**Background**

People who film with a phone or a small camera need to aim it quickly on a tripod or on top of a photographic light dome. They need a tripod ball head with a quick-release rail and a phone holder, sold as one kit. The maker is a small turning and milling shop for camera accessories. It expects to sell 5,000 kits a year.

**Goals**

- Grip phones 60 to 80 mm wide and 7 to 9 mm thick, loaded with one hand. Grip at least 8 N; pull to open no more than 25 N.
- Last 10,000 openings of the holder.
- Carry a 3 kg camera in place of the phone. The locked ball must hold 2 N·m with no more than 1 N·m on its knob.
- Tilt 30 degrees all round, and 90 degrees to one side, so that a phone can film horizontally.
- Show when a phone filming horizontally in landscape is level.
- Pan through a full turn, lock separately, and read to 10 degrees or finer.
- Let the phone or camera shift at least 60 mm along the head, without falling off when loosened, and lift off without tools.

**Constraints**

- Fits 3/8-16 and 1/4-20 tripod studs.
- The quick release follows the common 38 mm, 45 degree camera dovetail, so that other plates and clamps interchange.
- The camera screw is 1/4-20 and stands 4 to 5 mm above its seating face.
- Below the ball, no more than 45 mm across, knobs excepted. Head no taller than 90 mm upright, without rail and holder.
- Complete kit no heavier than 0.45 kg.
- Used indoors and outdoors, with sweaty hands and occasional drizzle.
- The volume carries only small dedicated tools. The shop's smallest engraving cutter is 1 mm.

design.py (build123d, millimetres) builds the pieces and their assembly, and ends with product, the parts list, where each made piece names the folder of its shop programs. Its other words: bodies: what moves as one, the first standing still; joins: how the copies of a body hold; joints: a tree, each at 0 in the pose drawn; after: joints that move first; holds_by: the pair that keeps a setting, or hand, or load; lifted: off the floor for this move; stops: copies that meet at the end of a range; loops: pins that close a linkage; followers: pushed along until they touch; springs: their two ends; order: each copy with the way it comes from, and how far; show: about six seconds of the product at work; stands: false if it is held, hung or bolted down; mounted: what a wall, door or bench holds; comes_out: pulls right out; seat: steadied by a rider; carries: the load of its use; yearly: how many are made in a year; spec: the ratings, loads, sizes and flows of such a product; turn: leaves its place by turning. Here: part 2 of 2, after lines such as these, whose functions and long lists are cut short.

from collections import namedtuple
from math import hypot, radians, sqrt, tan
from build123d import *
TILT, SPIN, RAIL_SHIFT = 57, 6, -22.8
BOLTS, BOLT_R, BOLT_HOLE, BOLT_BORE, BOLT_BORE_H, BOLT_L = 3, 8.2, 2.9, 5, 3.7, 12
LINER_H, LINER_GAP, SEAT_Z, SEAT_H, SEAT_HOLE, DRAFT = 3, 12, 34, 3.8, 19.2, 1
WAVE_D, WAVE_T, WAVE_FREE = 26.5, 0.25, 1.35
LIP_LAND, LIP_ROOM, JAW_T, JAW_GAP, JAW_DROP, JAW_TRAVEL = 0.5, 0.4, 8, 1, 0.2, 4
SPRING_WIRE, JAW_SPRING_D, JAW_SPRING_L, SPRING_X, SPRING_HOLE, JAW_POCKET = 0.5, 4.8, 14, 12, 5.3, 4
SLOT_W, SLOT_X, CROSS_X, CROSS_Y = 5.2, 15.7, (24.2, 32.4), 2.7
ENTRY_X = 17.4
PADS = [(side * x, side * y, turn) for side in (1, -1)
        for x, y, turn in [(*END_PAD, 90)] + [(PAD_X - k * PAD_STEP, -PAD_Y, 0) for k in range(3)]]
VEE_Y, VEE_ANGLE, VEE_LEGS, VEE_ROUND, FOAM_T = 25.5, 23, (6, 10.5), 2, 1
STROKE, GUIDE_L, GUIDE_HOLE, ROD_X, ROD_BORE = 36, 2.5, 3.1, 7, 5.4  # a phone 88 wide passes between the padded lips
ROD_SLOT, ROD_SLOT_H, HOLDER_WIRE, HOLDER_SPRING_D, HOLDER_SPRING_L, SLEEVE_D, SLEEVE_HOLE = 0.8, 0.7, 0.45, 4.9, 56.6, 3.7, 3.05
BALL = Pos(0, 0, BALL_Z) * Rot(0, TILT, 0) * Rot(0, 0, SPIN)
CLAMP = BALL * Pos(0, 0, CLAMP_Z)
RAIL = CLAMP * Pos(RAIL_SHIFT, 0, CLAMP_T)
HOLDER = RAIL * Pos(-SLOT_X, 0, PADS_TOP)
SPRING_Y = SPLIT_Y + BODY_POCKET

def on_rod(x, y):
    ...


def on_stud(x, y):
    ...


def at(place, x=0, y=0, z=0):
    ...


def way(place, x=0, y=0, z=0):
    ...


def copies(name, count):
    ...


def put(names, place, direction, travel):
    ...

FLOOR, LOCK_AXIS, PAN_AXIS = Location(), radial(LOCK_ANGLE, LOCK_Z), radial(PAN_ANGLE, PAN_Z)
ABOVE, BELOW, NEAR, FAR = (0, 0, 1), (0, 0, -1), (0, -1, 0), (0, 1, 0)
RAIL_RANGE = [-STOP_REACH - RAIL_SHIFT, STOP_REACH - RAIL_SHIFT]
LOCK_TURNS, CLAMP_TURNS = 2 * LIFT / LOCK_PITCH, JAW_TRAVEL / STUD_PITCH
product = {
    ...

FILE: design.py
    "stops": [
        {"joint": "lock", "at": -360 * LOCK_TURNS, "between": ["End clip-1", "Tapped wedge-1"]},
        {"joint": "clamp", "at": -360 * CLAMP_TURNS, "between": ["Clamp knob-1", "Stud-1"]},
        {"joint": "slide", "at": RAIL_RANGE[0], "between": ["Stop screw-2", "Clamp body-1"]},
        {"joint": "slide", "at": RAIL_RANGE[1], "between": ["Stop screw-1", "Clamp body-1"]},
        {"joint": "open", "at": 0, "between": ["Holder jaw-1", "Holder body-1"]},
        {"joint": "open", "at": STROKE, "between": ["Stop sleeve-1", "Holder body-1"]},
    ],
    "springs": [
        {"copy": "Wave washer-1", "from": ["lifter", [0, 0, SEAT_Z - WAVE_T]], "to": ["seat", [0, 0, SEAT_Z]]},
        *[{"copy": name, "from": ["clamp jaw", at(on_stud(x, SPRING_Y - JAW_SPRING_L))], "to": ["ball", at(on_stud(x, SPRING_Y))]}
          for name, x in zip(copies("Jaw spring", 2), (-SPRING_X, SPRING_X))],
        *[{"copy": name, "from": ["holder", at(on_rod(x, GUIDE_L - VEE_Y))], "to": ["holder jaw", at(on_rod(x, GUIDE_L - VEE_Y), z=HOLDER_SPRING_L)]}
          for name, x in zip(copies("Holder spring", 2), (-ROD_X, ROD_X))],
    ],

    "order": [
        {"put": ["Housing-1"]},
        put("Liner-1", FLOOR, BELOW, 45),  # pinched smaller until its pip snaps in
        {"put": ["Ball-1"], "turn": {"at": at(BALL), "axis": FAR, "angle": -TILT}, "from": BELOW, "travel": 65},
        put("Seat-1", FLOOR, BELOW, 35),
        put("Wave washer-1", FLOOR, BELOW, 30),
        put("Lifter-1", FLOOR, BELOW, 30),
        put(["Plain wedge-1", "Tapped wedge-1"], FLOOR, BELOW, 25),
        {"group": "lock knob", "steps": [{"put": ["Lock knob-1"]}, put("Lock screw-1", LOCK_AXIS, BELOW, 12)]},
        put("@lock knob", LOCK_AXIS, ABOVE, 35),
        put("End clip-1", FLOOR, BELOW, 25),
        put("Floor plug-1", FLOOR, BELOW, 15),
        put("Glide washer-2", FLOOR, BELOW, 12),
        put("Hub-1", FLOOR, BELOW, 12),
        put("Pan shoe-1", FLOOR, BELOW, 12),
        put("Glide washer-1", FLOOR, BELOW, 8),
        {"group": "pan knob", "steps": [{"put": ["Pan knob-1"]}, put("Pan screw-1", PAN_AXIS, BELOW, 12)]},
        put("@pan knob", PAN_AXIS, ABOVE, 10),  # its tip keeps the window in line while the ring is tightened
        put("Retaining ring-1", FLOOR, BELOW, 8),
        put("Base-1", FLOOR, BELOW, 8),
        put(copies("Base screw", BOLTS), FLOOR, BELOW, 15),
        put("Adapter-1", FLOOR, BELOW, 15),
        put("Clamp body-1", CLAMP, ABOVE, 10),
        put("Stem screw-1", CLAMP, ABOVE, 25),
        put(copies("Jaw spring", 2), CLAMP, NEAR, 30),
        put("Clamp jaw-1", CLAMP, NEAR, 20),
        {"group": "clamp knob", "steps": [{"put": ["Clamp knob-1"]}, put("Stud-1", CLAMP, NEAR, 50), put("Clamp washer-1", CLAMP, FAR, 25)]},
        put("@clamp knob", CLAMP, NEAR, 20),
        put("Level-1", CLAMP, NEAR, 10),
        *[{"group": f"rod {k}", "steps": [{"put": [f"Guide rod-{k}"]}, put(f"Stop sleeve-{k}", HOLDER, NEAR, 70)]} for k in (1, 2)],
        {"group": "holder", "steps": [
            {"put": ["Holder body-1"]}, put("Holder jaw-1", HOLDER, NEAR, 10), put(copies("Holder spring", 2), HOLDER, FAR, 60),
            put("@rod 1", HOLDER, FAR, 70), put("@rod 2", HOLDER, FAR, 70),
            put("Jaw pad-1", HOLDER, (0, -1, 0.4), 15), put("Jaw pad-2", HOLDER, (0, 1, 0.4), 15)]},
        {"group": "rail", "steps": [
            {"put": ["Rail-1"]}, put(copies("Rail pad", len(PADS)), RAIL, ABOVE, 5), put("Stop screw-1", RAIL, BELOW, 8),
            {"put": ["Mounting screw-1"], "path": [way(RAIL, x=SLOT_X - ENTRY_X), way(RAIL, z=-18)]}, put("@holder", RAIL, ABOVE, 10)]},
        put("@rail", RAIL, (-1, 0, 0), 50),
        put("Stop screw-2", RAIL, BELOW, 8),
    ],
    "show": [
        {"move": {"open": 25}, "seconds": 0.8},
        {"move": {"lock": -360, "pan lock": -180}, "seconds": 0.5},
        {"move": {"aim.lean": TILT}, "seconds": 1},
        {"move": {"clamp": -180}, "seconds": 0.4},
        {"move": {"slide": 40, "pan": 120}, "seconds": 1.2},
        {"move": {"slide": 0, "pan": 0}, "seconds": 1},
        {"move": {"clamp": 0, "aim.lean": 0}, "seconds": 1},
        {"move": {"lock": 0, "pan lock": 0, "open": 0}, "seconds": 0.6},
    ],
    "stands": False,  # in use it is screwed on a tripod
    "mounted": ["Base-1"],
    "carries": [{"on": ["Rail-1"], "newtons": 30}],
    "spec": {"grams": 370,
             "loads": [{"joint": "aim.lean", "newton_metres": 2}, {"joint": "lock", "newton_metres": 1}, {"joint": "clamp", "newton_metres": 1}],
             "work": [{"drive": "clamp", "by": "finger", "out": "jaw", "travel": JAW_TRAVEL}],
             "mates": [["Adapter-1", "1/4-20"], ["Base-1", "3/8-16"], ["Mounting screw-1", "1/4-20"]]},
}
